Rice growers and the contractors who spray for them need a crop-spraying quadcopter drone that one person can carry along a paddy bank, fill, fly and put back in a small van. The operator runs its own machines and pays for their repairs. Blades get broken and landing gear gets bent, so a damaged part has to be replaceable at the field's edge with ordinary hand tools, without scrapping its neighbours.

The machine works outdoors in the wet, in its own chemical mist, and is rinsed with water afterwards. It must use the packs that the operators already own: 12 cells, 44.4 V, 16 Ah, 226 × 156 × 90 mm, 4.9 kg, with a built-in switch and fuse and a catch recess in each rear corner. Packs are changed many times a day, with wet gloves. We expect to sell 300 machines a year.

| Need | Target or limit |
|---|---|
| Spray liquid carried | 8 litres |
| Take-off mass, full | under 25 kg (licence class) |
| Mass to carry, tank empty, pack in | 18 kg at most |
| Flight time, starting full | 10 minutes |
| Greatest lift | at least 1.5 times the full weight |
| Spray rate, adjustable in flight | 1.0 to 1.4 litres a minute |
| Swath, flying 2 m above the crop | 4 m |
| Stowed size, reached without tools | within 750 × 750 × 750 mm |
| Changing a broken blade | 10 minutes, hand tools |
| Surroundings | outdoor, wet, spray mist |
| Build cost without pack | 5,000 euros |

**Design reasoning**

**What the pack allows**

The pack is fixed, so I start there. It holds 44.4 V × 16 Ah = 710 Wh. My mass budget is 15 kg with the pack, or 23 kg full. A sum over the parts and wires comes nearer 16.4 kg, so I size everything for about 24 kg: 235 N, or 59 N per rotor in hover.

Hover power falls as the rotors grow. With blades reaching 358 mm from the shaft (717 mm across) I estimate 3,450 W. Ten minutes then takes 575 Wh, 81% of the pack. A 600 mm rotor needs about 717/600 times the power, 4,120 W, and ten minutes would take 97%. So I keep the large rotors. I set them 600 mm from the centre, which puts neighbouring shafts 848 mm apart and leaves 131 mm between discs.

I expect hover at 3,700 rpm with 1.8 N m per rotor. At 4,800 rpm lift grows by (4,800/3,700)², to about 98 N each, and torque to 3.0 N m. A bought 76 mm stator and magnet set with 130 rpm per volt gives 2 N m lasting and 4.2 N m peak, so it drives the rotor directly. Hovering full uses nine tenths of the lasting torque, so the motor's heat is to be measured on the stand. Two sealed 6900 bearings carry the shaft. With hover thrust and spring preload together, about 100 N along the shaft, their calculated life is above 10,000 hours. Water will end them first, and they can be replaced.

**Folding 1.9 m of machine into 750 mm**

Blades and arms must fold. If the arms fold in their own plane, hinges on one flank stand 355 mm apart, while each arm reaches 391 mm from hinge to motor rim. They would have to lie over one another at different heights. Folded 85° downward, each arm hangs beside the legs and needs no second level.

At full lift the hinge sees 98 N × 349 mm = 34 N m. A loose pin would soon wear under that. Instead a threaded sleeve, M42 × 2, draws the arm's knuckle against the fork of the root block through a 20° cone. It unscrews by hand in about six turns, then slides up the tube. The root block is 6061, because 7075 could crack around pins pressed in for years in the wet. The knuckle, which has only polymer bushes pressed into it, is 7075.

The arm tube is 7075, 30 × 1.5 mm. Its end is reamed to 27.2 mm for the knuckle's spigot. There the moment is 98 N × 325 mm = 32 N m over a section modulus of 859 mm³, or 37 MPa. Carbon of the same size would save some 45 g an arm, under 0.2 kg in all. That doesn't justify its price against the cost aim, so arms, legs, skids and booms are all sawn aluminium tube.

**A frame with a dry room in it**

At the frame's neck, 184 mm from the centre, an arm brings 98 N × 416 mm = 41 N m. A single 4 mm plate would have to take that by bending across its own thickness. Two 2 mm plates weigh the same. With the root blocks holding them 38 mm apart they carry the moment as 1 kN of push and pull, about 12 MPa on 50 mm of width less two screw holes. The space between becomes the wiring bay. Both plates are laser-cut.

The upper plate needs a hatch to reach the board's terminals, and the nose of the pack dips into it. A yaw command loads one diagonal pair of arms and unloads the other, which shears the plate around that hole. With 7 mm corners I estimate 78 MPa each way, against a fatigue limit near 93 MPa. That limit is for polished, bare metal, and these corners are laser-cut and anodised. So a plate must pass a fatigue test before release, or get rounder corners. A formed tray on a foam gasket closes the hatch and drains through a spout under the frame.

**Liquid below, pack above**

The tank hangs under the frame, so a leak falls away from the electronics. The pack lies on top, near the centre. Carried 200 mm ahead instead, its 48 N would shift 11 N from the rear rotor pair to the front one, a tenth of what a pair lifts in hover. It slides down two guides tilted 10° until it meets a stop, and a sprung pawl drops into its recess. The handle stands over it on two posts.

The tank is rotation-moulded polyethylene: one hollow piece with a deep sump, blind pockets for its nuts and moulded level marks. A tap under the sump empties it, so that nobody has to pour out chemical. Two lattice rails carry it between the splayed legs. The legs fit die-cast sockets under the root blocks, so landing loads go into the blocks and not into the middle of the plates. Leg and skid tubes are 18 × 1 mm. A 100 N side load at the skid bends an unbraced leg with 100 N × 411 mm = 41 N m over 215 mm³, 191 MPa. A quarter of the weight on the splayed leg, 60 N × 114 mm, makes that 223 MPa, under half of the 500 MPa or so at which 7075-T6 yields.

Two size 02 flat-fan tips pass 0.79 litres a minute each at 3 bar. The wanted 1.0 to 1.4 litres a minute for the pair therefore takes 1.2 to 2.4 bar at the tips, from a bought diaphragm pump. The booms put the nozzles 1.1 m apart and fold forward by 60°. Disc springs press each boom's tongue in its fork, so friction holds it open or folded.

**What 300 a year pays for**

Pods, sockets and blades run to 1,200 or more of a kind or pair. Pods and leg sockets are die-cast in A380, with the pod's bores cored by one slide. Blades, rails, guides, tees and lenses are moulded, with draft designed in. Small, awkward parts such as the latch, socket tower and boom sockets are sintered from nylon powder, without tools. Motor bells and hinge parts need true diameters, so they are turned.

A blade is PA6-GF30. At 4,800 rpm it pulls with about 2.2 kN. A thrown blade could kill, so the eye must hold twice that, 4.4 kN. Moist material breaks at 100 to 110 MPa. An eye 6 mm thick has a net section of 134 mm², and I estimate a peak of 57 MPa at its hole, or 114 MPa under twice the pull. So the eye is 9 mm thick, and the shank thickens toward it. Its 168 mm² carry 13 MPa on average, with a peak of 46 MPa, or 92 MPa under twice the pull. That is only 8% below the weakest moist material, by an estimate without heat or fatigue, so twice the pull isn't shown yet.

**Wires, assembly and repair**

Hover draws 78 A through a plug rated for 110 A lasting. A heavy-copper, lacquered board splits it into four 12 AWG pairs, which run through the hollow hinges and arm tubes. The pump has a fuse, and the wet sensors have their own converter, so a flooded plug doesn't take down the flight controller's supply.

Root blocks, leg sockets, board and spray loom go on the lower plate while it is open. Arms follow, then the upper plate, tray, guides and handle. Legs come next, then the tank with its rails, which slides up until it meets the splayed legs whatever its moulded width. Pump, booms, canopy and propellers follow, then the pack, its latch, its plug and the filler cap. A blade comes off after six screws in its hub plate.

**Check against the brief**

- Liquid: 8 litres to the upper mark, met. The tank holds more above it, so an overfilled machine breaks the mass limit. A second level sensor, just above the mark, must then block take-off. That guard is missed so far: the sensor's place on the tank has to be worked out, and its way to the flight controller, whose plug has no free pin. Whether it also blocks take-off on a sloping bank is still to be checked.
- Take-off mass: about 24.4 kg by calculation. That leaves only 0.6 kg, so it is to be tested by weighing the first machine.
- Carrying mass: about 16.4 kg, met by the same sum.
- Flight time: 10 minutes on 81% of the pack by calculation; to be tested.
- Lift: 392 N over 239 N is 1.64, to be tested on a stand.
- Spray rate: 0.9 to 1.6 litres a minute between 1 and 3 bar at the tips. Whether the pump holds 2.4 bar there, through hoses, strainers and drip valves, is to be tested.
- Swath: two 110° fans at 2 m span 6.8 m on paper. Droplets fall short of that, so 4 m is to be tested.
- Stowed size: about 640 × 580 × 677 mm, met; without tools once the sleeves have their folding levers.
- Blade change: six screws, for a pair matched to 0.1 g; the time is to be tested.
- Repair without scrapping neighbours: met for legs, arm tubes and motor pods, with hex keys, a small spanner and a knife; the time is to be tested. With glue in these joints, a bent leg would cost that side's skid and both its legs, a bent arm tube its knuckle, and a cracked pod its lens and speed controller. So M3 bolts hold each leg in its tee and each tee on its skid, though the tees' drafted bores leave a little play. Two screws hold the arm tube on a greased spigot, turned 0.04 mm smaller than the reamed tube. Two more press the speed controller on heat paste. The lens has no room for screws and sits in soft silicone, which the knife cuts. Motor and speed controller are soldered together, so they are changed as a pair and parted in the workshop. Their wires run through the arm to the board without a plug between, so for a new arm tube or pod the canopy, handle and tray must come off too.
- Pack change: a lever and a plug, no tools; with wet gloves, to be tested.
- Wet: the tray seals the hatch, but the canopy's skirt only shelters the bay's sides. To be tested with a hose.
- Cost: not costed, so the 5,000 euros stay open until suppliers' quotes are added up. Aluminium tubes, laser-cut plates, castings and mouldings serve it.

Some weak spots remain. Two N m by hand preloads the lock sleeve with only about 0.2 kN, while full lift pulls about 1 kN through it, and hover about 0.6 kN, so its faces can part and wear. Keeping them shut takes some 10 N m, for which each sleeve needs a folding lever, still to be designed. I'll watch the faces for wear, and the arm tubes' spigots too. A sleeve that works loose could drop its arm in flight, so each needs a catch. It has to work by hand in wet gloves and still let the sleeve slide up the tube, and its form is still to be worked out. The blade's margin at full speed is about 2.2, as long as no voids form in its thick eye. The gate drawn for it is only 2.8 mm thick and would freeze before the 9 mm eye is packed, so it must grow to about 5 mm before the mould is ordered. First blades get a pull test to 4.4 kN while moist, as dry ones are far stronger, and also hot from the sun and after repeated loading. If one breaks, the eye must grow. A setting caps the speed controllers at 4,800 rpm, which the motors could pass on a full pack. Arm feeds have no fuses of their own. Whether the pack's fuse clears a short before the wire burns has to be tested. Nothing clips a folded arm or a parked blade, so a strap for both has to be added. Arms must fold before booms, and booms open first. The latch's lever lies over the canopy, so the latch comes off before it.

The model that follows has neither the sleeves' catches and levers nor the strap nor the second level sensor nor the blades' thicker gate yet. Next:

1. Settle sleeves, strap, feeds, level sensor and the blades' gate, fatigue-test a plate and pull the first blades, which all hold up its release.
2. Add up the mass again, and the cost, before release.

design.py (build123d, millimetres) builds the pieces and their assembly, and ends with product, the parts list, where each made piece names the folder of its shop programs. Its other words: bodies: what moves as one, the first standing still; joins: how the copies of a body hold; joints: a tree, each at 0 in the pose drawn; stops: copies that meet at the end of a range; springs: their two ends; order: each copy with the way it comes from, and how far; show: about six seconds of the product at work; beside: lies by the product; carries: the load of its use; yearly: how many are made in a year; spec: the ratings, loads, sizes and flows of such a product; drives: what moves each axis; tools: tool points with their payload; balances: it walks, flies, swims or balances; harnesses: wires and cables with their ends, holds and runs, cut to length. Part 1 of 4:

FILE: design.py
"""Eight-litre crop-spraying quadcopter. The nose points to +x, the filler to -x; arms, blades and booms fold."""

import functools
import math

from build123d import *


CUT = Mode.SUBTRACT
CLEAR = {3: 3.4, 4: 4.5, 5: 5.5}  # clearance holes by thread
PILOT = 2.3  # for 2.9 thread-forming screws
RIB_DRAFT = 0.6
LEAN = math.tan(math.radians(RIB_DRAFT))

# Layout. Arms in the order front right, front left, rear left, rear right.
ARM_Z, ROTOR_R, FOLD_R = 484, 600, 251
ARM_ANGLES = (-45, 45, 135, -135)
ROTOR_ANGLES = (46, 71, -17, 14)
PARK_ANGLES = (60, 120, 90, 90)  # hub to arm when stowed; the front blades lean inward to let the booms by
ROTOR_HANDS = (1, -1, 1, -1)  # 1 turns anticlockwise from above
FOLD, BLADE_FOLD, BLADE_STOP, BOOM_FOLD, LATCH_SWING = 85, 90, 99, 60, 13

# Centre frame: two plates with the root blocks between them
PLATE_T, BAY_H = 2, 38
BAY_FLOOR, BAY_ROOF = ARM_Z - BAY_H / 2, ARM_Z + BAY_H / 2
BELLY_Z, DECK_Z = BAY_FLOOR - PLATE_T, BAY_ROOF + PLATE_T
PLATE_HALF = [(214, 48), (148, 112), (167, 133), (133, 167), (100, 136), (-104, 136), (-135, 165), (-167, 133), (-150, 100), (-128, 62)]
HATCH, HATCH_CORNER = (-66, 116, 89), 7  # from x, to x, half width
TRAY_T, TRAY_LIP, TRAY_DRAFT, SEAL_GAP, LIMITER_D, LIMITER_BORE = 1.5, 14, 8, 2, 7, 4.3
TRAY_Z = DECK_Z + SEAL_GAP + TRAY_T  # the top of its flange
TRAY_FLOOR, TRAY_SCREWS = [(-70, -2.5), (25, -3.5), (95, -16.5), (120, -16.5)], [(x, y) for x in (-73, 123) for y in (-55, 55)]
SPOUT_AT, SPOUT_D, TRAY_HOLE_D, CLINCH_D = (103, -12), 8, 5, 5.4
SPACERS = [(x, y) for y in (-95, 95) for x in (-45, 55)]
VISOR_POSTS = [(205, -36), (205, 36)]
TAIL_POSTS = [(-121, -40), (-121, 40)]
LOOM_HOLES = [(156, -66), (156, 66)]
MAIN_HOLES, MAIN_GROMMET_D, MAIN_LEAD_D = [(-100, 11), (-89, -11)], 11, 7.3
GROMMET_AT, GROMMET_D = (170, 66), 18
CLIP_R, CLIP_H = 138, 17

# Arm hinge, along the arm from its fold axis
BLOCK_D, BLOCK_BACK, BLOCK_FRONT = 44, -87, -37
BLOCK_BORE, BLOCK_ROOM_D, BLOCK_ROOM_END = 23, 28, -40
LOCK_D, LOCK_PITCH, LOCK_RELIEF_D, LOCK_FROM, FORK_ROOT = 42, 2, 37.6, -34, -21
FORK_D, FORK_GAP, FORK_NOSE, FORK_CORNER = 39, 24, 10, 5.5
BLOCK_TOP_SCREWS = [(x, y) for x in (-70, -46) for y in (-7, 7)]
BLOCK_FOOT_SCREWS = [(x, y) for x in (-80, -63) for y in (-7, 7)]
PIN_D, PIN_L, BUSH_D = 5, 12, 7
CHEEK_IN, CHEEK_OUT, CHEEK_R = 7, 11.9, 8
COLLAR_END, CONE, TUBE_SEAT, WEB_END = 18, 20, 24, 14
SPIGOT_END, SPIGOT_BORE, SPIGOT_SCREWS = 69, 20, [(30, -1), (33, 1)]  # staggered, so that the tube goes on one way only
RING_AT, RING_GROOVE_W, RING_D, RING_CORD = 12.75, 2.5, 36, 1.8
WIRE_WAY, WIRE_EASE = (11.6, 19.4), 1
SLEEVE_D, SLEEVE_START, SLEEVE_STEP, SLEEVE_END, SLEEVE_NOSE_D, SLEEVE_PLAY, SLEEVE_TRAVEL = 48, -33, 23, 37, 41, 0.16, 54
SLEEVE_RELIEF, SLEEVE_NOSE_BORE = (LOCK_D + 0.4, -20, -16), 35
PLAY, GLUE, GRIP_FIT, STRETCH = 0.1, 0.1, 0.08, 0.6
ARM_D, ARM_WALL, ARM_REAM = 30, 1.5, 27.2  # the tube's end is reamed for the knuckle's spigot

# Motor pod, from the point where the rotor axis meets the arm axis
POD_D, POD_BOTTOM, POD_TOP, POD_WALL, DRAFT, GATE_LAND = 72, -18.5, 5, 2.5, 1.5, 12
POD_FLOOR = POD_BOTTOM + POD_WALL
BELT_D, BELT_H = 74, 7
CLAMP_D, CLAMP_END, CLAMP_FLOOR, CLAMP_FRONT = 35.5, -80, -50, -47
CLAMP_SCREWS, LUG_H, LUG_OUT = [(-73, 22), (-62, 22)], 6, 27
SLIT_W, SLIT_SAW_D, SLIT_END = 1.5, 40, (-62, 32)
KEY_X, KEY_TOP = -66, 19.5
POD_SCREWS, POD_SCREW_Z, POD_RIB_W = [(x, y) for x in (-14, 14) for y in (-24.5, 24.5)], -17.5, 6.6
DRAIN_AT, DRAIN_D = (-24, 0), 2.5
DRIVER_SCREWS = [(-8, 12), (6, -12)]  # they press the speed controller on its heat paste
LENS_X, LENS_L, LENS_W, LENS_H, LENS_WALL = 21, 32, 20, 11, 1.5
ARM_L = ROTOR_R + CLAMP_FLOOR - FOLD_R - TUBE_SEAT

# Motor
BASE_D, BASE_Z, BASE_T, BASE_HUB_D, POST_D, POST_TOP, POST_BORE = 68, 3.5, 5, 34, 28, 30, 19.5
SHAFT_D, BEARING_D, BEARING_W, SHAFT_HEAD_D, SHAFT_HEAD_H, PRESS = 10, 22, 6, 14, 3, 0.03
SHAFT_TAP, SHAFT_TAP_L = 6, 11
STATOR_D, STATOR_Z, STATOR_H, SLOTS, MAGNETS = 76, 12, 12, 36, 42
BELL_D, YOKE_BORE, YOKE_Z, YOKE_TOP = 85, 81, 11, 28.5
BELL_LIP, BELL_ROOM_D, BELL_CEILING, BELL_EDGE, BELL_TOP, BELL_FLAT_D = 25, 77, 32, 35, 38, 36
VENTS, VENT_H, VENT_SAW_D, VENT_SAW_R = 16, 2.5, 16, 45.3
PRELOAD_GAP = 1.6
PHASE_X, PHASE_HOLE_D, PHASE_SINK = 23.6, 13, 1

# Propeller
HUB_D, HUB_BAR_Z, HUB_TOP, HUB_END_D, HUB_BLOCK, CAP_PLATE_T = 32, 40, 60, 24, (28, 20), 3
HUB_FLUTES, FLUTE_D = [(0, -12), (0, 12)], 6
HUB_SCREWS = [(x, y) for x in (-10, 10) for y in (-6, 6)]
PIVOT_X, PIVOT_D, ROOT_D, ROOT_T, WASHER_T, WAVE_GAP = 30, 12, 30, 10, 1, 0.7
EYE_T, EYE_BOSS_D = 9, 18.4
HUB_SEAT = HUB_TOP - WAVE_GAP - 2 * WASHER_T - ROOT_T
BLADE_Z = HUB_SEAT + WASHER_T + ROOT_T / 2
# Blade stations from the pivot: span, leading edge ahead and above, chord, pitch angle, thickness
BLADE = [(2, 14.5, 0, 29, 0, 7.6), (17, 14.5, 0, 29, 0, 7.6), (32, 14, 2, 34, 9, 6.6), (50, 14.5, 5, 50, 19, 5), (75, 16, 6, 63, 19, 4.4),
         (110, 16, 6, 62, 15.5, 4.2), (155, 14.5, 6, 53, 12, 3.8), (200, 12.5, 6, 44, 9.5, 3.3), (245, 10, 6, 36, 8, 2.8),
         (282, 7.5, 6, 29, 7, 2.4), (304, 5.5, 5.5, 25, 6.5, 2.2), (314, 3, 2.5, 22, 6, 2.2), (322, -3, -4, 16, 6, 2.2), (328, -11, -11, 9, 6, 2)]
SHANK = (17, 50)  # between these spans the oval shank becomes an aerofoil

# Canopy. Each row is a crease of the left half, from the nose to the tail: rim, eave, shoulder, crest foot, crest, crown.
CANOPY_Z, CANOPY_WALL, CANOPY_BLEND, WALL_SCATTER = 449, 1.5, 6, 0.07
CANOPY = [
    [(230, 56, 0), (226, 56, 72), (221, 56, 83), (216, 55, 94), (200, 53, 130), (112, 20, 144)],
    [(173, 115, 0), (168, 113, 62), (167, 105, 66), (169, 98, 71), (187, 75, 131), (112, 42, 144)],
    [(189, 139, 0), (184, 139, 63), (152, 113, 79), (149, 97, 84), (160, 77, 133), (108, 52, 143)],
    [(139, 189, 0), (139, 184, 63), (136, 117, 85), (128, 96, 89), (126, 79, 135), (100, 57, 141)],
    [(98, 148, 0), (97, 144, 65), (97, 117, 86), (96, 93, 92), (98, 78, 135), (88, 57, 138)],
    [(30, 145, 0), (30, 141, 71), (30, 117, 87), (40, 95, 102), (56, 76, 105), (52, 50, 129)],
    [(-50, 146, 0), (-50, 142, 68), (-54, 117, 87), (-51, 96, 120), (-48, 76, 122), (-40, 46, 106)],
    [(-114, 153, 0), (-114, 149, 62), (-92, 117, 84), (-85, 97, 87), (-83, 76, 88), (-68, 44, 99)],
    [(-146, 194, 0), (-146, 189, 64), (-128, 124, 73), (-114, 98, 76), (-100, 72, 78), (-76, 40, 97)],
    [(-204, 136, 0), (-199, 136, 64), (-156, 112, 71), (-130, 88, 75), (-108, 62, 77), (-80, 32, 96)],
    [(-141, 56, 0), (-137, 57, 63), (-129, 54, 70), (-121, 50, 74), (-111, 42, 77), (-80, 18, 96)],
]
WELL = (-106, 123, 91)  # battery opening: from x, to x, half width
WELL_CORNER, TOWER_OPENING = 24, (-151, -81, -123, -78)
ARCH_W, NOSE_WINDOW = 51, (152, 53, 16)  # window: width, height, corner
RIM_ARCH = (-114, 98, 7)  # from x, to x, rise
NOSE_SCREWS, TAIL_SCREWS, TAIL_LAMP, LAMP_HOLE_D = [(-30, 60), (30, 60)], [(-26, 35), (26, 35)], (0, 35), 12  # y, height
VISOR_X, VISOR_H, PANEL_T, TAIL_X = 223, 58, 2.5, -133

# Battery, its guides and the carrying handle
BATTERY, BATTERY_AT, BATTERY_TILT = (226, 156, 90), (-7, 0, 519), 10
BATTERY_CORNER, BATTERY_CAP, BATTERY_PLAY, CUSHION = 4, 34, 2, (20, 12)  # foam cushions fill the play
CATCH_AT, CATCH_DEPTH, CATCH_H, CATCH_RAKE = -89, 9, 18, 20  # the recess in each rear corner of the pack
GUIDE_IN = BATTERY[1] / 2 + BATTERY_PLAY
GUIDE_LEDGE, GUIDE_OUT, GUIDE_TOE, GUIDE_H, GUIDE_LEDGE_T, GUIDE_FOOT_T = 66, GUIDE_IN + 4, 103, 24, 3.5, 4
GUIDE_REAR, FLARE, FLARE_L = -56, 6, 11
GUIDE_LIMITER_D, GUIDE_LIMITER_HEAD_D, GUIDE_HOLE_D, TRAY_LIMITER_HOLE_D, GUIDE_WASHER_T = 6, 8, 6.5, 6.8, 0.8
POST_T, POST_X, POST_Z = 4, (-3, 42), (513, 632)
POST_FOOT_SCREWS, POST_HEAD_SCREWS = [(5, 527), (33, 524)], [(5, 625), (22, 624), (14, 616)]
BRACKET_T, GRIP_AT, GRIP_D, GRIP_TAP_L = 15, (-2, 668), 16, 12
GRIP_L = 2 * (GUIDE_OUT - BRACKET_T)
TOWER = [(-149, -115), (-131, -115), (-127, -121), (-103, -121), (-88, -100), (-88, -82), (-149, -80)]
TOWER_TOP, TOWER_SEAT, TOWER_SCREWS = 536, 23, [(-142, -108), (-94, -88)]
INLET_AT, INLET, INLET_SPOUT = (-118, -105), (13, 26, 13), 18
LATCH_AT, LATCH_T, LATCH_HUB_D, JOURNAL_D, LATCH_WASHER_T, LATCH_PLAY = (-138, -91), 14, 20, 13, 1.5, 0.5
LATCH_LEVER, PAWL = (58, 200, 9), (46, 14.5, 26.5)  # length, bearing, height; reach, and the bearings of its tip's corners
SPRING_AT, SPRING_D, SPRING_WIRE, SPRING_L, SPRING_FREE, SPRING_COILS = (-101, -103.5, 541), 7, 0.8, 25, 32, 12
LATCH_LUG, LATCH_LUG_H = (270, 335), 5  # the stop lug's two faces, as bearings from the pivot

# Electronics
BOARD_FLATS, BOARD_T, BOARD_LIFT = 120, 1.6, 8
BOARD_HOLES, BOARD_INLET = [(53, 16), (-16, 53), (-53, -19), (16, -53)], [(-44, 11), (-44, -11)]
TERMINAL_W, TERMINAL_H, TERMINAL_TAP_L, LUG_T = 10, 9, 8, 1
TERMINAL_PINS, TERMINAL_HOLE_D = [(2.54 * (i - 1.5), 2.54 * (j - 1.5)) for i in range(4) for j in range(4)], 1.7
CONTROLLER_X, CONTROLLER, PAD_T = 165, (46, 72, 18), 3
MAST_POSTS, MAST_H, MAST_T = [(CONTROLLER_X + x, y) for x in (-30, 30) for y in (-24, 24)], 38, 2
RECEIVER_AT, STUBS, STUB_D, STUB_L, STUB_STEM = (150, -14), [(186, -40), (186, 40)], 10, 55, (6, 7)
PACK_VOLTS, MOTOR_AMPS, PUMP_AMPS = 44.4, 19, 1.4  # hovering with a full tank
CONTROL_NETS = ("+5V", "+5V", "M1", "M2", "M3", "M4", "PUMP", "FLOW", "LEVEL", "VSENSE", "LAMP", "NAV", "GND", "GND")
SPRAY_NETS = ("PUMP", "GND", "+5VS", "FLOW", "GND", "+5VS", "LEVEL", "GND")

# Landing gear
LEG_X, LEG_SPLAY, TUBE_D, TUBE_WALL = 147, 16, 18, 1
SKID_L, FOOT_D, FOOT_L, BAND_D, BAND_L = 490, 26, 76, 20, 24
SKID_Z, SKID_TUBE_L = FOOT_D / 2, SKID_L - 4
FOOT_WALL, BAND_WALL = ((d - TUBE_D + STRETCH) / 2 for d in (FOOT_D, BAND_D))
LEG_RUN = (BELLY_Z - SKID_Z) / math.cos(math.radians(LEG_SPLAY))  # from the plate to the skid's axis
LEG_START, LEG_STOP, LEG_BOLT = 8, 10.6, 40
LEG_L = round(LEG_RUN - LEG_START - LEG_STOP, 1)
LEG_SOCKET_D, LEG_SOCKET_L, LEG_FLANGE_T, LEG_MOUTH_D, SOCKET_DRAFT = 25, 54, 8, 19.2, 0.8
LEG_FLANGE = [(-46, -22.5), (-12, -22.5), (7, -9.5), (7, 9.5), (-10, 17), (-46, 17)]  # along and across the arm
GUSSET_T, GUSSET_H = 4.5, 36
LEG_BORE = 18.03  # reamed, for drawn tube of h9
TEE_D, TEE_L, TEE_H, TEE_BORE = 24, 36, 44, 18.15
TEE_BOLTS = (0, 22)  # heights over the skid's axis: one through the skid, one through the leg

# Tank rails and spray booms
RAIL_IN, RAIL_T, RAIL_Z, RAIL_H, RAIL_CHORD, RAIL_WEB, HANGER_T = 162, 12, 347, 28, 3, 2.4, 4
RAIL_BAYS, RAIL_BAY, RAIL_BAY_X = 7, 31, -96
EAR_X, EAR_W, EAR_T, EAR_TOP = 85, 54, 4, 399
TANK_SCREWS = [(side * EAR_X + dx, 390) for side in (-1, 1) for dx in (-18, 18)]
KNOBS, KNOB_D, KNOB_L, KNOB_NECK_D, KNOB_HEAD_L, KNOB_CUP_D, KNOB_SEAT = [(-91, 375), (92, 377)], 21, 39, 13, 11, 10, 26
RAIL_CLAMP_D, RAIL_CLAMP_L, RAIL_CLAMP_SCREWS, CLAMP_EAR, CLAMP_GAP, CAP_EAR_T = 24, 34, (-14.5, 14.5), 18.5, 1.4, 5
BOOM_AT, BOOM_SWEEP, BOOM_REACH, BOOM_START, BOOM_BOLTS = (-113, 192, 350), 24, 396, 20, (32, 52)
TONGUE_T, HEEL_R, BOOM_SOCKET_D, BOOM_SOCKET_END, BOOM_FORK_H, HEEL_FLAT = 12, 12, 23, 62, 22, 10.5
DISC_D, DISC_BORE, DISC_T, DISC_H = 15, 5.2, 0.7, 0.85  # the boom's disc springs, as fitted
BOOM_BUSH_D, BOOM_BUSH_L, TONGUE_PLAY = 12, 5, 0.3
BOOM_L = BOOM_REACH + 8 - BOOM_START
HOLDER_TOP, HOLDER_FOOT, NOZZLE_BOSS, NOZZLE_TAP_L = 12, -12, 15, 9.5
NOZZLE_L, NOZZLE_INLET, DRIP_VALVE_Z = 70, (-34, 0, -14), -49
NOZZLE_TURN, NOZZLE_FLATS, NOZZLE_KEY_L = 30, 13, 4  # each fan lies 6 degrees off the cross line, so that the two don't meet
BRIDGE_X, BRIDGE_Z, BRIDGE_W, BRIDGE_L, BRIDGE_T, BRIDGE_LIP = 144, 300, 42, 348, 2, 12
BRIDGE_SCREWS, BRIDGE_SLOT = [(x, y) for y in (-167.5, 167.5) for x in (-6.1, 6.1)], 7.4
PUMP_Y, PUMP_DROP, PUMP_SCREWS = 88, 38, [(x, y) for x in (-9, 9) for y in (-18, 42)]
METER_Y, METER_DROP, METER_SCREWS = -120, 26, [(-8, 0), (8, 0)]
MANIFOLD_AT, MANIFOLD_H, MANIFOLD_SCREWS, DROP_L, HOSE_D, HOSE_WALL = (-85, 161, 303), 18, [(-10, 6.5), (10, 6.5)], 62, 8, 1.5

# Tank. Each row is a crease of the left half, from front to rear: sump floor, sump mouth, belly, side foot, shoulder, top edge, crown.
TANK_Z, TANK_WALL, TANK_BLEND, TANK_SIDE, SNOUT_SIDE = 190, 3, 12, 161, 60
TANK = [
    [(40, 12, 0), (66, 20, 68), (140, 96, 128), (156, 110, 146), (156, 110, 176), (116, 76, 242), (96, 34, 252)],
    [(36, 28, 0), (60, 44, 68), (120, 140, 127), (125, TANK_SIDE, 148), (122, TANK_SIDE, 220), (104, 100, 246), (86, 58, 252)],
    [(24, 30, 0), (40, 46, 68), (66, 140, 112), (64, TANK_SIDE, 142), (58, TANK_SIDE, 220), (56, 100, 246), (52, 58, 252)],
    [(14, 30, 0), (24, 46, 68), (36, 140, 109), (38, TANK_SIDE, 142), (38, TANK_SIDE, 200), (32, 100, 239), (28, 58, 252)],
    [(2, 30, 0), (-4, 46, 68), (-28, 140, 110), (-30, TANK_SIDE, 142), (-34, TANK_SIDE, 200), (-28, 100, 239), (-24, 58, 252)],
    [(-6, 30, 0), (-18, 46, 68), (-56, 140, 118), (-58, TANK_SIDE, 142), (-56, TANK_SIDE, 220), (-52, 100, 246), (-48, 58, 252)],
    [(-14, 30, 0), (-30, 46, 68), (-116, 140, 132), (-124, TANK_SIDE, 150), (-124, TANK_SIDE, 220), (-124, 100, 246), (-100, 58, 252)],
    [(-20, 29, 0), (-36, 43, 68), (-134, 96, 128), (-146, 112, 148), (-146, 112, 216), (-138, 80, 238), (-112, 48, 252)],
    [(-24, 27, 0), (-41, 38, 68), (-146, 50, 122), (-152, SNOUT_SIDE, 148), (-152, SNOUT_SIDE, 216), (-148, 50, 232), (-118, 36, 252)],
    [(-27, 23, 0), (-44, 31, 68), (-200, 42, 134), (-224, SNOUT_SIDE, 160), (-242, SNOUT_SIDE, 204), (-238, 50, 215), (-124, 24, 252)],
    [(-28, 18, 0), (-45, 22, 68), (-214, 18, 138), (-246, 26, 168), (-274, 26, 200), (-266, 22, 210), (-126, 12, 252)],
]
NECK_AT, NECK_TILT, NECK_D, NECK_H, NECK_PITCH, NECK_THREAD_L = (-210, 0, 220), 12, 96, 32, 3, 17
VALVE_AT, VALVE_EARS = (-188, 178), (-17, 17)
BREATHER_X, BREATHER_UP, OUTLET_H, LEVEL_H, PORT_D, TAP_X = -98, 0.6, 24, 34, 12, 6
TANK_NUT_D, TANK_NUT_L, TANK_NUT_TAP_L, TANK_NUT_DOME = 7, 12, 10, 3
BOSS_D, BOSS_H, BOSS_THREAD = 18, 8, (13.16, 1.337)  # G1/4 pipe thread
TICKS, TICK_W, TICK_DEPTH = (162.5, 182), 2, 0.5  # the levels of six and eight litres
CAP_BORE = NECK_D + 0.6  # room for the moulded thread's scatter
CAP_STUD_D, CAP_STUD_H = 5, 5
CAP_D, CAP_H, CAP_T, CAP_AT = 106, 20, 3, (-238, 372)


# ---------------------------------------------------------------- features

def polar(radius, angle):
    return radius * math.cos(math.radians(angle)), radius * math.sin(math.radians(angle))


def level(z):
    return Plane.XY.offset(z)


def side_plane(y):
    """Sketch plane with x and z as its axes; it extrudes toward -y."""
    return Plane.XZ.offset(-y)


def outline(points, plane=Plane.XY, corner=0):
    """Sketch of a polygon with rounded corners."""
    if sum(a[0] * b[1] - a[1] * b[0] for a, b in zip(points, [*points[1:], points[0]])) < 0:
        points = points[::-1]
    with BuildSketch(plane) as sketch:
        Polygon(*points, align=None)
        if corner:
            fillet(sketch.vertices(), corner)
    return sketch.sketch


def panel(u0, u1, v0, v1, plane=Plane.XY, corner=0):
    return outline([(u0, v0), (u1, v0), (u1, v1), (u0, v1)], plane, corner)


def discs(centres, d, plane=Plane.XY):
    with BuildSketch(plane) as sketch:
        with Locations(*centres):
            Circle(d / 2)
    return sketch.sketch


def oblong(centre, length, width, plane=Plane.XY, turn=0):
    with BuildSketch(plane) as sketch:
        with Locations(centre):
            SlotOverall(length, width, rotation=turn)
    return sketch.sketch


def sector(radius, first, last, plane=Plane.XY):
    with BuildSketch(plane) as sketch:
        with BuildLine():
            CenterArc((0, 0), radius, first, last - first)
            Polyline(polar(radius, last), (0, 0), polar(radius, first))
        make_face()
    return sketch.sketch


def turned(profile, axis=Axis.Z, mode=Mode.ADD):
    """Revolves a profile of (diameter, place along the axis)."""
    points = [(d / 2, s) if axis == Axis.Z else (s, d / 2) for d, s in profile]
    revolve(outline(points, Plane.XZ), axis, mode=mode)


def block(x0, x1, y0, y1, z0, z1, corner=0, mode=Mode.ADD):
    extrude(panel(x0, x1, y0, y1, level(z0), corner), z1 - z0, mode=mode)


def rod(d, start, end, mode=Mode.ADD):
    way = Vector(end) - Vector(start)
    extrude(discs([(0, 0)], d, Plane(start, z_dir=way)), way.length, mode=mode)


def bosses(centres, d, z0, z1):
    extrude(discs(centres, d, level(z0)), z1 - z0)


def holes(centres, d, z0, z1):
    extrude(discs(centres, d, level(z0)), z1 - z0, mode=CUT)


def cross_holes(centres, d, y0, y1):
    extrude(discs(centres, d, side_plane(y1)), y1 - y0, mode=CUT)


def drawn_out(sketch, depth, mode=Mode.ADD):
    """Extrudes a sketch of the side view toward +y, with a mould's draft."""
    extrude(sketch, -depth, taper=RIB_DRAFT, mode=mode)


def both_sides(half):
    return [*half, *((p[0], -p[1], *p[2:]) for p in reversed(half))]


def on_arms(points):
    """Points given from a fold axis, for all four arms, in the frame's plan."""
    return [tuple(Vector(FOLD_R + x, y).rotate(Axis.Z, angle))[:2] for angle in ARM_ANGLES for x, y in points]


def creased_body(half, blend, wall=0.0):
    """A solid skinned over crease lines, with each crease rounded over blend. With wall: the room inside it."""
    def eased(before, point, after):
        near = [point + (other - point) * min(blend / (other - point).length, 0.42) for other in (before, after)]
        return [near[0], point, near[1]]

    def inward(i, j):
        facets = []
        for di in (-1, 1):
            for dj in (-1, 1):
                if 0 <= j + dj < len(net[0]):
                    facets.append(((net[i][j + dj] - net[i][j]).cross(net[(i + di) % len(net)][j] - net[i][j]) * di * dj).normalized())
        mean = sum(facets, Vector()).normalized()
        return mean * (wall * len(facets) / sum(mean.dot(facet) for facet in facets))

    creases = [[Vector(p) for p in row] for row in half] + [[Vector(x, -y, z) for x, y, z in row] for row in reversed(half)]
    rings = [[p for k in range(len(ring)) for p in eased(ring[k - 1], ring[k], ring[(k + 1) % len(ring)])] for ring in zip(*creases)]
    net = [[line[0], *(p for k in range(1, len(line) - 1) for p in eased(*line[k - 1:k + 2])), line[-1]] for line in zip(*rings)]
    if wall:
        net = [[point + inward(i, j) for j, point in enumerate(line)] for i, line in enumerate(net)]
        for j in (0, -1):  # both end rings stay flat
            a, b, c = (creases[k][j] for k in (0, len(half) - 1, -1))
            normal = (b - a).cross(c - a).normalized() * (1 if j == 0 else -1)
            for line, point in zip(net, rings[j]):
                line[j] = line[j] + normal * (wall - (line[j] - a).dot(normal)) if j == 0 else point + normal * wall
    net.append(net[0])
    around = [span for k in range(0, len(net) - 1, 3) for span in (slice(k, k + 3), slice(k + 2, k + 4))]
    upward = [span for k in range(0, len(net[0]), 3) for span in (slice(k, k + 2), slice(k + 1, k + 4))][:-1]
    skin = [Face.make_bezier_surface([line[v] for line in net[u]]) for u in around for v in upward]
    ends = [Face(Wire([Edge.make_bezier(*(line[j] for line in net[u])) for u in around])) for j in (0, -1)]
    return Solid(Shell(skin + ends)).fix()


def end_wall(crease, y, height):
    """Plane on the lowest facet of a body's front or rear wall, its normal pointing out."""
    (x0, _, z0), (x1, _, z1) = crease[:2]
    out = Vector(z1 - z0, 0, x0 - x1) * math.copysign(1, x0)
    return Plane((x0 + (x1 - x0) * (height - z0) / (z1 - z0), y, height), x_dir=(0, 1, 0), z_dir=out)


def along(plane, distance):
    return plane.origin + plane.z_dir * distance


NOSE_SEATS = [end_wall(CANOPY[0], *seat) for seat in NOSE_SCREWS]
TAIL_SEATS = [end_wall(CANOPY[-1], *seat) for seat in TAIL_SCREWS]
LAMP_SEAT = end_wall(CANOPY[-1], *TAIL_LAMP)
OUTLET_SEAT, LEVEL_SEAT = end_wall(TANK[-1], 0, OUTLET_H), end_wall(TANK[0], 0, LEVEL_H)
TAP_SEAT = Plane((TAP_X, 0, 0), x_dir=(1, 0, 0), z_dir=(0, 0, -1))  # under the sump's floor
NECK = Plane(Pos(NECK_AT) * Rot(0, -NECK_TILT, 0))
SHOULDER = [Vector(BREATHER_X, -y, z) for _, y, z in TANK[5][4:6]]
BREATHER_SEAT = Plane(SHOULDER[0] + (SHOULDER[1] - SHOULDER[0]) * BREATHER_UP, x_dir=(1, 0, 0), z_dir=Vector(1, 0, 0).cross(SHOULDER[1] - SHOULDER[0]))
TANK_PORTS = [(OUTLET_SEAT, BOSS_D), (LEVEL_SEAT, BOSS_D), (TAP_SEAT, BOSS_D), (BREATHER_SEAT, PORT_D)]
TANK_NUT_SEATS = [Plane((x, side * TANK_SIDE, z - TANK_Z), z_dir=(0, side, 0)) for side in (-1, 1) for x, z in TANK_SCREWS + KNOBS]
TANK_NUT_SEATS += [Plane((VALVE_AT[0] + dx, -SNOUT_SIDE, VALVE_AT[1]), z_dir=(0, -1, 0)) for dx in VALVE_EARS]


# ---------------------------------------------------------------- canopy, tank and blades

def well_sketch(plane=Plane.XY):
    """The canopy's opening for the battery and the socket tower."""
    (x0, x1, half), (t0, t1, t2, t3) = WELL, TOWER_OPENING
    with BuildSketch(plane) as well:
        Polygon((x1, -half), (x1, half), (x0, half), (x0, t3), (t0, t3), (t0, t2), (t1 - 21, t2), (t1, -half), align=None)
        corners = well.vertices().sort_by(Axis.X)
        fillet(corners[:-2], 6)
        fillet(well.vertices().sort_by(Axis.X)[-2:], WELL_CORNER)
    return well.sketch


def arch_sketch(plane=Plane.XY):
    return oblong((0, 0), 2 * (ARM_Z - CANOPY_Z) + ARCH_W, ARCH_W, plane, 90)


def nose_window_sketch(plane=Plane.XY):
    width, height, corner = NOSE_WINDOW
    return panel(-width / 2, width / 2, -height, height, plane, corner)


def rim_arch_sketch(plane=Plane.XY):
    x0, x1, rise = RIM_ARCH
    with BuildSketch(plane) as arch:
        Polygon((x0 - 22, -20), (x1 + 30, -20), (x1 + 30, -1), (x1, rise), (x0 + 50, rise), (x0 - 22, -1), align=None)
        fillet(arch.vertices().group_by(Axis.Y)[-1], 120)
    return arch.sketch


def make_canopy():
    with BuildPart() as trim:
        extrude(well_sketch(level(66)), 100)
        for angle in ARM_ANGLES:
            extrude(arch_sketch(Plane.YZ.rotated((0, 0, angle)).offset(FOLD_R - 30)), 30)
        extrude(nose_window_sketch(Plane.YZ.offset(195)), 50)
        for y in (200, -130):
            extrude(rim_arch_sketch(side_plane(y)), 70)
        for seat in NOSE_SEATS + TAIL_SEATS:
            rod(CLEAR[3], along(seat, 2), along(seat, -4))
        rod(LAMP_HOLE_D, along(LAMP_SEAT, 2), along(LAMP_SEAT, -4))
    with BuildPart() as canopy:
        add(creased_body(CANOPY, CANOPY_BLEND))
        add([canopy_room(), trim.part], mode=CUT)
    return canopy.part


def canopy_room(skirt=CANOPY_WALL + 2):
    """The inside of the canopy, its walls carried on below the rim."""
    longer = [[tuple(Vector(row[0]) + (Vector(row[0]) - Vector(row[1])) * (skirt / row[1][2])), *row[1:]] for row in CANOPY]
    return creased_body(longer, CANOPY_BLEND, CANOPY_WALL)


def tank_body(wall=0.0, neck=NECK_H):
    return creased_body(TANK, TANK_BLEND, wall).fuse(Solid.make_cylinder(NECK_D / 2 - wall, neck + 20, NECK.offset(-20)))


def tank_ticks():
    """Level marks on both rear corners; each runs out at the side, the way that the mould opens."""
    side, rear = (Vector(row[3][:2]) + (Vector(row[4][:2]) - Vector(row[3][:2])) / 2 for row in TANK[6:8])
    run = rear - side
    deep = Vector(-run.Y, run.X).normalized() * TICK_DEPTH
    corners = [side + run * share + deep * depth for share, depth in ((-0.1, 1), (0.6, 1), (0.6, -4), (-0.1, -4))]
    with BuildPart() as ticks:
        for z in TICKS:
            for hand in (1, -1):
                extrude(outline([(p.X, hand * p.Y) for p in corners], level(z)), TICK_W / 2, both=True)
    return ticks.part


def tank_nut_pockets(cover=0.0):
    """The blind pockets for the nuts. With cover: the bosses that the wall forms over them, so that no hole goes through."""
    with BuildPart() as pocket:
        bosses([(0, 0)], TANK_NUT_D + 2 * cover, -TANK_NUT_L - cover, 1)
        fillet(pocket.edges().group_by(Axis.Z)[0], TANK_NUT_DOME + cover)
    return [Location(seat) * pocket.part for seat in TANK_NUT_SEATS]


def make_tank():
    pockets, covers = tank_nut_pockets(), tank_nut_pockets(TANK_WALL)
    with BuildPart() as ports:
        for seat, d in TANK_PORTS:
            rod(d, along(seat, 1), along(seat, -TANK_WALL - 2))
    with BuildPart() as room:
        add(tank_body(TANK_WALL, NECK_H + 1))
        middles = [(edge, NECK.to_local_coords(edge @ 0.5)) for edge in room.edges().filter_by(GeomType.LINE, reverse=True)]
        fillet([edge for edge, p in middles if abs(math.hypot(p.X, p.Y) + TANK_WALL - NECK_D / 2) < 0.02 and abs(p.Z) < 12], 2.5)
        add(covers, mode=CUT)
    with BuildPart() as tank:
        add(tank_body())
        add([room.part, ports.part, tank_ticks(), *pockets], mode=CUT)
    return tank.part


def blade_point(station, share, side=0):
    """A point of a blade station at a share of the chord: on the camber line, or on the upper (1) or lower (-1) face."""
    span, ahead, above, chord, angle, thick = station
    run, drop = polar(chord, angle)
    foil = min(max((span - SHANK[0]) / (SHANK[1] - SHANK[0]), 0), 1)
    camber = 0.16 * foil * max(chord - 20, 0) * share * (1 - share)
    half = side * (thick * math.sqrt(share) * (1.3 * foil * (1 - share) + (1 - foil) * math.sqrt(1 - share)) + (1.2 - 0.8 * foil) * share ** 3)
    return Vector(span, ahead - run * share, above - drop * share + camber + half)


def blade_section(station):
    shares = (0.03, 0.12, 0.3, 0.55, 0.8, 1)
    points = [*(blade_point(station, s, 1) for s in reversed(shares)), blade_point(station, 0), *(blade_point(station, s, -1) for s in shares)]
    return Face(Wire([Edge.make_spline(points, parameters=list(range(len(points)))), Edge.make_line(points[-1], points[0])]))


@functools.cache
def make_blade_ccw():
    """Its pull of 2.2 kN at 4,800 rpm gives 46 MPa in the eye and 45 in the shank; hovering gives 28 and 29. Blades are paired to 0.1 g."""
    with BuildPart() as blade:
        loft([blade_section(station) for station in BLADE])
        half = [(ROOT_D - 0.2, EYE_T / 2), (EYE_BOSS_D + 0.8, EYE_T / 2), (EYE_BOSS_D, EYE_T / 2 + 0.4), (EYE_BOSS_D - 0.1, ROOT_T / 2), (0, ROOT_T / 2)]
        turned([*((d, -z) for d, z in reversed(half)), (ROOT_D, 0), *half])  # the eye, with a boss on each face
        block(-ROOT_D / 2 - 0.1, 1 - ROOT_D / 2, -1.5, 1.5, -1.4, 1.4)  # the gate's land
        holes([(0, 0)], PIVOT_D, -ROOT_T, ROOT_T)
    return blade.part


def mirrored(piece, plane=Plane.XZ):
    with BuildPart() as other:
        add(piece.mirror(plane))
    return other.part


def make_blade_cw():
    return mirrored(make_blade_ccw())


# ---------------------------------------------------------------- centre frame

def make_lower_plate():
    with BuildPart() as plate:
        extrude(outline(both_sides(PLATE_HALF), corner=5), PLATE_T)
        holes(on_arms(BLOCK_FOOT_SCREWS) + SPACERS, CLEAR[4], 0, PLATE_T)
        holes(VISOR_POSTS + TAIL_POSTS + BOARD_HOLES, CLEAR[3], 0, PLATE_T)
        holes([GROMMET_AT], GROMMET_D, 0, PLATE_T)
        holes([SPOUT_AT], SPOUT_D + 2, 0, PLATE_T)
        holes(STUBS, STUB_STEM[0] + 0.4, 0, PLATE_T)
    return plate.part


def make_upper_plate():
    x0, x1, half = HATCH
    with BuildPart() as plate:
        extrude(outline(both_sides(PLATE_HALF), corner=5), PLATE_T)
        block(x0, x1, -half, half, 0, PLATE_T, HATCH_CORNER, CUT)
        holes(on_arms(BLOCK_TOP_SCREWS) + SPACERS + MAST_POSTS, CLEAR[4], 0, PLATE_T)
        holes(VISOR_POSTS + TAIL_POSTS + TOWER_SCREWS, CLEAR[3], 0, PLATE_T)
        holes(LOOM_HOLES, GROMMET_D, 0, PLATE_T)
        holes(MAIN_HOLES, MAIN_GROMMET_D, 0, PLATE_T)
        holes(TRAY_SCREWS, CLINCH_D, 0, PLATE_T)
    return plate.part


def tray_pan(wall=0.0):
    """The hollow that the battery's nose dips into, and with wall its outside."""
    (x0, x1, half), inset = HATCH, TRAY_T + 0.2 - wall
    floor = [(x, z - wall) for x, z in TRAY_FLOOR]
    with BuildPart() as pan:
        extrude(panel(x0 + inset, x1 - inset, inset - half, half - inset, corner=5 + wall), floor[-1][1], taper=TRAY_DRAFT)
        extrude(outline([(floor[0][0], 0), *floor, (floor[-1][0], 0)], Plane.XZ), half, both=True, mode=Mode.INTERSECT)
        bottom = [face for face in pan.faces() if face.normal_at().Z < -0.9]
        fillet([edge for edge in pan.edges() if sum(edge in face.edges() for face in bottom) == 1], TRAY_T + wall)
    return pan.part


def hatch_lip(z0, z1, corner=0):
    x0, x1, half = HATCH
    block(x0 - TRAY_LIP, x1 + TRAY_LIP, -half - TRAY_LIP, half + TRAY_LIP, z0, z1, corner)


def make_hatch_tray():
    """It shuts the hatch under the battery; what runs into it leaves by the spout, under the frame."""
    with BuildPart() as tray:
        hatch_lip(-TRAY_T, 0)
        add(tray_pan(TRAY_T))
        add(tray_pan(), mode=CUT)
        holes(SPACERS, TRAY_LIMITER_HOLE_D, -TRAY_T, 0)
        holes(TRAY_SCREWS, TRAY_HOLE_D, -TRAY_T, 0)
        holes([SPOUT_AT], SPOUT_D, TRAY_FLOOR[-1][1] - TRAY_T, 0)
    return tray.part


def make_tray_gasket():
    x0, x1, half = HATCH
    with BuildPart() as gasket:
        hatch_lip(0, PAD_T, 3)
        block(x0, x1, -half, half, 0, PAD_T, 3, CUT)
        holes(SPACERS, GUIDE_LIMITER_HEAD_D, 0, PAD_T)
        holes(TRAY_SCREWS, LIMITER_D, 0, PAD_T)
    return gasket.part


def make_aerial_deck():
    (x0, y0), (x1, y1) = MAST_POSTS[0], MAST_POSTS[-1]
    with BuildPart() as deck:
        block(x0 - CONTROLLER_X - 4.5, x1 - CONTROLLER_X + 4.5, y0 - 6, y1 + 6, 0, MAST_T, 4)
        holes([(x - CONTROLLER_X, y) for x, y in MAST_POSTS], CLEAR[4], 0, MAST_T)
    return deck.part


BOARD_OUTLINE = [polar(BOARD_FLATS / 2 / math.cos(math.pi / 8), 22.5 + 45 * k) for k in range(8)]


def make_distribution_board():
    with BuildPart() as board:
        extrude(outline(BOARD_OUTLINE), BOARD_T)
        holes(BOARD_HOLES, 3.2, 0, BOARD_T)
        holes([(x + u, y + v) for x, y in BOARD_INLET for u, v in TERMINAL_PINS], TERMINAL_HOLE_D, 0, BOARD_T)
    return board.part


def pillars(places, wall_x):
    """Screw pillars between the frame plates, each with a web to its panel."""
    z0, z1 = BAY_FLOOR - CANOPY_Z, BAY_ROOF - CANOPY_Z
    for x, y in places:
        block(min(x, wall_x), max(x, wall_x), y - 1.5, y + 1.5, z0, z1)
    bosses(places, 9, z0, z1)
    holes(places, PILOT, z0, z0 + 10)
    holes(places, PILOT, z1 - 10, z1)


def canopy_bosses(seats):
    for seat in seats:
        rod(10, along(seat, -CANOPY_WALL - WALL_SCATTER), along(seat, -CANOPY_WALL - 8))
        rod(4, along(seat, 0), along(seat, -CANOPY_WALL - 9), CUT)


def make_nose_grille():
    face = [(VISOR_X, 53), (193, 82)]
    back = [(VISOR_X - PANEL_T, 52), (191.3, 80.2)]
    with BuildPart() as grille:
        extrude(outline([*face, *back[::-1], *((x, -y) for x, y in back), *((x, -y) for x, y in face[::-1])]), VISOR_H)
        for z in range(20, 48, 7):  # blind slots, as mist must stay out
            for y0, y1 in ((-49, -14), (14, 49)):
                extrude(panel(y0, y1, z, z + 3, Plane.YZ.offset(VISOR_X)), -1, mode=CUT)
        pillars(VISOR_POSTS, VISOR_X - 1)
        canopy_bosses(NOSE_SEATS)
        rod(14.4, (VISOR_X - 4, 0, ARM_Z - CANOPY_Z), (VISOR_X + 1, 0, ARM_Z - CANOPY_Z), CUT)
    return grille.part


def make_tail_panel():
    with BuildPart() as tail:
        block(TAIL_X, TAIL_X + PANEL_T, -52, 52, BELLY_Z - CANOPY_Z, BAY_ROOF - CANOPY_Z)
        pillars(TAIL_POSTS, TAIL_X + 1)
        canopy_bosses(TAIL_SEATS)
        rod(10.4, (TAIL_X - 1, *TAIL_LAMP), (TAIL_X + 4, *TAIL_LAMP), CUT)
    return tail.part


def beside_battery(x, z, base=0):
    """A point of the battery's side view in the frame's, its height counted from base."""
    point = Vector(x, 0, z).rotate(Axis.Y, BATTERY_TILT) + Vector(BATTERY_AT)
    return point.X, point.Z - base


GUIDE_STOP = BATTERY[0] / 2 + BATTERY_PLAY
GUIDE_FRONT, GUIDE_HIGH = beside_battery(GUIDE_STOP + GUIDE_LEDGE_T + 1, GUIDE_H + 1, TRAY_Z)
GUIDE_TAIL = beside_battery(GUIDE_REAR, 0)[0]


def guide_face(depth):
    """Plan of the wall's inner face with its flared mouth, and of the depth behind it."""
    face = [(GUIDE_TAIL - 4 * FLARE_L, GUIDE_IN + 4 * FLARE), (GUIDE_TAIL, GUIDE_IN), (GUIDE_FRONT + 40, GUIDE_IN)]
    return outline([*face, *((x, y + depth) for x, y in face[::-1])])


@functools.cache
def guide_moulding():
    """The battery finds its flared mouth and ramp, and slides down its ledge to the stop at the front."""
    stop, parting, wall = GUIDE_STOP + GUIDE_LEDGE_T, side_plane(GUIDE_IN), GUIDE_OUT - GUIDE_IN
    at = functools.partial(beside_battery, base=TRAY_Z)
    mouth, ramp = GUIDE_TAIL - FLARE_L, GUIDE_REAR - FLARE_L + 2.5
    side = [(mouth, 4), (GUIDE_TAIL + 4, -1), (24, -1), at(stop + 1, -GUIDE_LEDGE_T - 1.5), at(stop + 1, 13), (GUIDE_FRONT, 5), (GUIDE_FRONT, GUIDE_HIGH),
            at(GUIDE_REAR, GUIDE_H + 1), (mouth, at(GUIDE_REAR, GUIDE_H - 6)[1])]
    slope = [at(GUIDE_REAR + 2, 0), at(ramp, -FLARE), at(ramp, -FLARE - GUIDE_LEDGE_T), at(GUIDE_REAR + 2, -GUIDE_LEDGE_T)]
    with BuildPart() as guide:
        drawn_out(outline(side, parting), wall + FLARE)
        extrude(guide_face(wall), 80, both=True, mode=Mode.INTERSECT)
        drawn_out(outline([*slope, at(stop, -GUIDE_LEDGE_T), at(stop, GUIDE_H), at(GUIDE_STOP, GUIDE_H), at(GUIDE_STOP, 0)], parting), GUIDE_LEDGE - GUIDE_IN)
        with BuildPart(mode=Mode.PRIVATE) as gusset:
            extrude(outline(slope, parting), -FLARE, taper=-RIB_DRAFT)
            extrude(guide_face(-FLARE), 80, both=True, mode=Mode.INTERSECT)
        add(gusset.part)
        drawn_out(panel(GUIDE_REAR, 70, (GUIDE_IN - HATCH[2]) * LEAN, GUIDE_FOOT_T + 12 * LEAN, parting), GUIDE_TOE - GUIDE_IN)
        for x in (-30, -14, 64):
            drawn_out(panel(x, x + 3, 1, 19, parting), GUIDE_TOE - GUIDE_IN - 3)
        extrude(outline([(GUIDE_OUT + 1, 20), (GUIDE_TOE, GUIDE_FOOT_T + 0.5), (GUIDE_TOE, 20)], Plane.YZ.offset(GUIDE_REAR)), 130, mode=CUT)
        cross_holes([(x, z - TRAY_Z) for x, z in POST_FOOT_SCREWS], 4, GUIDE_IN, GUIDE_OUT)
    return guide.part


def make_battery_guide_left():
    with BuildPart() as guide:
        add(guide_moulding())
        holes(SPACERS[2:], GUIDE_HOLE_D, -1, GUIDE_FOOT_T + 1)
    return guide.part


def make_battery_guide_right():
    return mirrored(make_battery_guide_left())


def make_battery_cushion():  # closed-cell foam with a slick skin
    with BuildPart() as cushion:
        block(-CUSHION[0] / 2, CUSHION[0] / 2, -CUSHION[1] / 2, CUSHION[1] / 2, 0, PAD_T, 2)
    return cushion.part


def from_grip(points):
    return [(x - GRIP_AT[0], z - GRIP_AT[1]) for x, z in points]


def make_handle_post():
    (x0, x1), (z0, z1) = POST_X, POST_Z
    middle = (x0 + x1) / 2
    with BuildPart() as post:
        extrude(outline(from_grip([(x0, z0), (x1, z0), (x1, 602), (x1 - 11, z1), (x0, z1)]), corner=4), POST_T)
        for low, high in ((536, 556), (563, 598)):
            for left, right in ((x0 + 5, middle - 3), (middle + 3, x1 - 5)):
                (u0, v0), (u1, v1) = from_grip([(left, low), (right, high)])
                block(u0, u1, v0, v1, 0, POST_T, 3, CUT)
        holes(from_grip(POST_FOOT_SCREWS + POST_HEAD_SCREWS), CLEAR[3], 0, POST_T)
    return post.part


def make_handle_bracket():
    """The cushions on its lower edge press the battery down on the guides."""
    sole = [beside_battery(x, BATTERY[2] + BATTERY_PLAY) for x in (-31, 31)]
    with BuildPart() as bracket:
        extrude(outline(from_grip([*sole, (32, 630), (5, 677), (-10, 677), (-26, 628)]), corner=6), BRACKET_T)
        extrude(outline(from_grip([(-17, 635), (22, 635), (3, 658), (-8, 658)]), corner=3.5), BRACKET_T, mode=CUT)
        extrude(oblong(from_grip([(-11, 623)])[0], 17, 9), BRACKET_T, mode=CUT)
        holes(from_grip(POST_HEAD_SCREWS), 3, 0, BRACKET_T)
        holes([(0, 0)], CLEAR[5], 0, BRACKET_T)
    return bracket.part


GRIP_OUTSIDE = [(GRIP_D - 1, 0), (GRIP_D, 0.5), (GRIP_D, GRIP_L - 0.5), (GRIP_D - 1, GRIP_L)]


def tapped_end(d, pitch, mouth, depth):
    """Profile of a blind tapped hole from its mouth to the drill's point; a negative depth runs down the axis."""
    way, core = math.copysign(1, depth), d - pitch
    floor = mouth + depth + way * 3 * pitch
    return [(d, mouth), (d, mouth + depth), (core, mouth + depth), (core, floor), (0, floor + way * 0.3 * core)]


def make_handle_grip():
    with BuildPart() as grip:
        turned([*GRIP_OUTSIDE, *tapped_end(5, 0.8, GRIP_L, -GRIP_TAP_L), *tapped_end(5, 0.8, 0, GRIP_TAP_L)[::-1]])
    return grip.part

def spring_seat(origin, start, end):
    """Room for a length of the latch's spring, in a piece that stands at origin."""
    foot = Vector(SPRING_AT) - Vector(origin)
    rod(SPRING_D + 0.8, foot + (0, start, 0), foot + (0, end, 0), CUT)


def make_socket_tower():
    """It holds the power socket down on the deck, and carries the latch's journal, stop lug and spring."""
    here = lambda points: [(x - INLET_AT[0], y - INLET_AT[1]) for x, y in points]
    (w, length, spout), top, pivot, [(sx, sy)] = INLET, TOWER_TOP - DECK_Z, here([LATCH_AT]), here([SPRING_AT[:2]])
    with BuildPart() as tower:
        extrude(outline(here(TOWER), corner=4), top)
        bosses(pivot, JOURNAL_D, top, top + LATCH_T + LATCH_PLAY)
        extrude(sector(LATCH_HUB_D / 2, *LATCH_LUG, Plane((*pivot[0], top))), LATCH_LUG_H, dir=(0, 0, 1))
        block(sx - 6, sx + 6, sy - 3, sy + 11, top, top + 11, 2)
        spring_seat((*INLET_AT, DECK_Z), 0, SPRING_L)
        block(-w / 2 - 0.3, w / 2 + 0.3, -length / 2 - 0.3, length / 2 + 0.3, 0, top, mode=CUT)
        block(-INLET_SPOUT / 2 - 0.3, INLET_SPOUT / 2 + 0.3, -0.1, 30, 0, spout + 0.3, mode=CUT)
        block(-27, -13, 3, 20, 0, top - 8, 3, CUT)
        block(12.5, 21, -3, 10, 0, top - 3, 3, CUT)
        holes(here(TOWER_SCREWS), CLEAR[3], 0, top)
        holes(here(TOWER_SCREWS), 6.4, TOWER_SEAT, top)
        holes(pivot, 5, top + LATCH_T - 9, top + LATCH_T + LATCH_PLAY)
    return tower.part


def make_battery_latch():
    """A sprung pawl. The battery pushes it aside, and it drops into the pack's recess, whose shoulder stands square to the line from the pivot."""
    (length, bearing, high), (reach, first, last) = LATCH_LEVER, PAWL
    shoulder = Plane(Pos(*LATCH_AT, TOWER_TOP).inverse() * ON_BATTERY * Pos(CATCH_AT, -BATTERY[1] / 2, 0) * Rot(0, 0, CATCH_RAKE) * TO_X)
    tip, heel = Vector(polar(reach, last)), Vector(polar(LATCH_HUB_D / 2 - 0.2, 104))
    with BuildPart() as latch:
        extrude(outline([(0, 0), polar(reach + 5, first), tuple(tip + (tip - heel) / 10)[:2], tuple(heel)[:2]]), LATCH_T)
        extrude(panel(-40, 40, -40, 40, shoulder.offset(-LATCH_PLAY)), 20, mode=CUT)
        bosses([(0, 0)], LATCH_HUB_D, 0, LATCH_T)
        extrude(outline([(0, -6.5), (length + 3, -2.8), (length + 3, 2.8), (0, 6.5)], Plane.XY.rotated((0, 0, bearing)), 2.5), high)
        holes([(0, 0)], JOURNAL_D + 0.5, 0, LATCH_T)
        extrude(sector(LATCH_HUB_D / 2 + 1, LATCH_LUG[0], LATCH_LUG[1] + LATCH_SWING), LATCH_LUG_H + 0.5, dir=(0, 0, 1), mode=CUT)
        spring_seat((*LATCH_AT, TOWER_TOP), 0, SPRING_L)
    return latch.part


def make_latch_spring():
    return tube(SPRING_D, SPRING_WIRE, SPRING_L)


# ---------------------------------------------------------------- arm

FORK_TIP = FORK_NOSE - 0.02
BLOCK_OUTSIDE = [(BLOCK_D - 1, BLOCK_BACK), (BLOCK_D, BLOCK_BACK + 0.5), (BLOCK_D, BLOCK_FRONT - 0.5), (BLOCK_D - 1, BLOCK_FRONT), (LOCK_D, BLOCK_FRONT), (LOCK_D, FORK_ROOT - 1.5),
                 (FORK_D, FORK_ROOT), (FORK_D, FORK_TIP - 1), (FORK_D - 1, FORK_TIP)]
PIN_SEAT_D, FLATS_END = PIN_D - 0.02, LOCK_FROM - 0.3
BLOCK_INSIDE = [(BLOCK_ROOM_D + 2, BLOCK_BACK), (BLOCK_ROOM_D, BLOCK_BACK + 1), (BLOCK_ROOM_D, BLOCK_ROOM_END), (BLOCK_BORE, BLOCK_ROOM_END + 2.5), (BLOCK_BORE, FORK_TIP)]


def groove(d0, d1, start, end, axis=Axis.X):
    turned([(d0, start), (d1, start), (d1, end), (d0, end)], axis, CUT)


def fork_gap_sketch(plane=Plane.XY):
    return panel(FORK_ROOT + 0.5, FORK_TIP + 14, -FORK_GAP / 2, FORK_GAP / 2, plane, FORK_CORNER)


def fork_relief_sketch(plane=Plane.XY):
    """Room for the knuckle to swing down. The square tip above it is the open stop, the sloping edge the folded stop."""
    root, (tx, tz) = FORK_ROOT + 0.5, polar(FORK_TIP, -FOLD)
    heel = (root, tz - (tx - root) / math.tan(math.radians(FOLD)))
    with BuildSketch(plane) as relief:
        with BuildLine():
            Polyline((FORK_TIP, 0), (FORK_TIP, 7), (FORK_TIP + 14, 7), (FORK_TIP + 14, -30), (root, -30), heel, (tx, tz))
            CenterArc((0, 0), FORK_TIP, -FOLD, FOLD)
        make_face()
        fillet(relief.vertices().sort_by_distance((*heel, 0))[0], FORK_CORNER)
    return relief.sketch


def make_root_block():
    with BuildPart() as root:
        turned([*BLOCK_OUTSIDE, *BLOCK_INSIDE[::-1]], Axis.X)
        groove(LOCK_RELIEF_D, BLOCK_D, BLOCK_FRONT, LOCK_FROM)
        for z in (BAY_H / 2, -BAY_H / 2 - 10):
            block(BLOCK_BACK, FLATS_END, -BLOCK_D, BLOCK_D, z, z + 10, mode=CUT)
        extrude(fork_gap_sketch(), BLOCK_D, both=True, mode=CUT)
        extrude(fork_relief_sketch(Plane.XZ), BLOCK_D, both=True, mode=CUT)
        cross_holes([(0, 0)], PIN_SEAT_D, -FORK_D, FORK_D)
        holes(BLOCK_TOP_SCREWS, 4, 0, BAY_H)
        holes(BLOCK_FOOT_SCREWS, 4, -BAY_H, 0)
    return root.part


SPIGOT_D, CONE_TAPER = ARM_REAM - 0.04, 2 * math.tan(math.radians(CONE))
KNUCKLE_OUTSIDE = [(FORK_D, FORK_NOSE), (FORK_D, COLLAR_END), (FORK_D - CONE_TAPER * (TUBE_SEAT - COLLAR_END), TUBE_SEAT), (SPIGOT_D, TUBE_SEAT), (SPIGOT_D, SPIGOT_END - 2),
                   (SPIGOT_D - 1, SPIGOT_END)]
KNUCKLE_INSIDE = [(SPIGOT_BORE, WEB_END), (SPIGOT_BORE, SPIGOT_END - 25), (SPIGOT_BORE + 4, SPIGOT_END)]


def wire_way_sketch(plane=Plane.XY, ease=0):
    return oblong((0, 0), WIRE_WAY[1] + 2 * ease, WIRE_WAY[0] + 2 * ease, plane, 90)


def make_arm_knuckle():
    """The tube slides over its greased spigot; two screws set the rotor upright and hold the tube."""
    mouth = Plane.YZ.offset(FORK_NOSE)
    with BuildPart() as knuckle:
        turned([(0, FORK_NOSE), *KNUCKLE_OUTSIDE, *KNUCKLE_INSIDE[::-1], (0, WEB_END)], Axis.X)
        groove(RING_D, FORK_D + 1, RING_AT, RING_AT + RING_GROOVE_W)
        for y in (CHEEK_OUT, -CHEEK_IN):
            with BuildSketch(side_plane(y)):
                Circle(CHEEK_R)
                Rectangle(FORK_NOSE, 2 * CHEEK_R, align=(Align.MIN, Align.CENTER))
            extrude(amount=CHEEK_OUT - CHEEK_IN)
        cross_holes([(0, 0)], BUSH_D, -FORK_D, FORK_D)
        extrude(wire_way_sketch(mouth), WEB_END - FORK_NOSE, mode=CUT)
        extrude(wire_way_sketch(mouth, WIRE_EASE), WIRE_EASE, taper=45, mode=CUT)  # the loom bends over this edge
        for x, side in SPIGOT_SCREWS:
            rod(3, (x, 0, 0), (x, side * ARM_D, 0), CUT)
    return knuckle.part


SLEEVE_OUTSIDE = [(SLEEVE_D - 1, SLEEVE_START), (SLEEVE_D, SLEEVE_START + 0.5), (SLEEVE_D, SLEEVE_STEP - 6), (SLEEVE_D - 2, SLEEVE_STEP - 5), (SLEEVE_D - 2, SLEEVE_STEP),
                  (SLEEVE_NOSE_D, SLEEVE_STEP + 2), (SLEEVE_NOSE_D, SLEEVE_END - 1), (SLEEVE_NOSE_D - 2, SLEEVE_END)]
LOCK_CORE, LAND_D = round(LOCK_D - 1.083 * LOCK_PITCH, 2), FORK_D + SLEEVE_PLAY
SLEEVE_INSIDE = [(LOCK_CORE, FORK_NOSE - 2), (LAND_D, FORK_NOSE), *((d, COLLAR_END + (FORK_D - d) / CONE_TAPER) for d in (LAND_D, SLEEVE_NOSE_BORE)), (SLEEVE_NOSE_BORE, SLEEVE_END)]


def make_lock_sleeve():
    """It screws on the root block, and its cone draws the knuckle against the fork's tips. Its land meets the greased O-ring once the thread has caught."""
    d, start, end = SLEEVE_RELIEF
    with BuildPart() as sleeve:
        turned([*SLEEVE_OUTSIDE, *SLEEVE_INSIDE[::-1], (LOCK_CORE, end), (d, end), (d, start), (LOCK_D, start), (LOCK_D, SLEEVE_START)], Axis.X)
    return sleeve.part


def tube(d, wall, length):
    with BuildPart() as piece:
        with BuildSketch():
            Circle(d / 2)
            Circle(d / 2 - wall, mode=CUT)
        extrude(amount=length)
    return piece.part


ARM_HOLES = [(Vector(0, 0, ARM_L + KEY_X - CLAMP_FLOOR), Vector(-1, 0, 0)), *((Vector(0, 0, x - TUBE_SEAT), Vector(0, side, 0)) for x, side in SPIGOT_SCREWS)]
KEY_HOLE_D = 3.1


def make_arm_tube():
    with BuildPart() as arm:
        add(tube(ARM_D, ARM_WALL, ARM_L))
        rod(ARM_REAM, (0, 0, 0), (0, 0, SPIGOT_END - TUBE_SEAT + 1), CUT)
        for centre, out in ARM_HOLES:
            rod(KEY_HOLE_D, centre, centre + out * ARM_D, CUT)
    return arm.part


def pod_bore(d=ARM_D - 1):
    """The drafted core for the tube's bore and the wire tunnel."""
    with BuildPart() as core:
        turned([(0, CLAMP_END), (d, CLAMP_END), (d - 1, CLAMP_FLOOR), (d - 2, CLAMP_FLOOR), (d - 3, -25), (0, -25)], Axis.X)
        extrude(outline([(CLAMP_FLOOR, 1.6), (-25, 1), (-25, 20), (CLAMP_FLOOR, 20)], Plane.XZ), 20, both=True, mode=CUT)
    return core.part
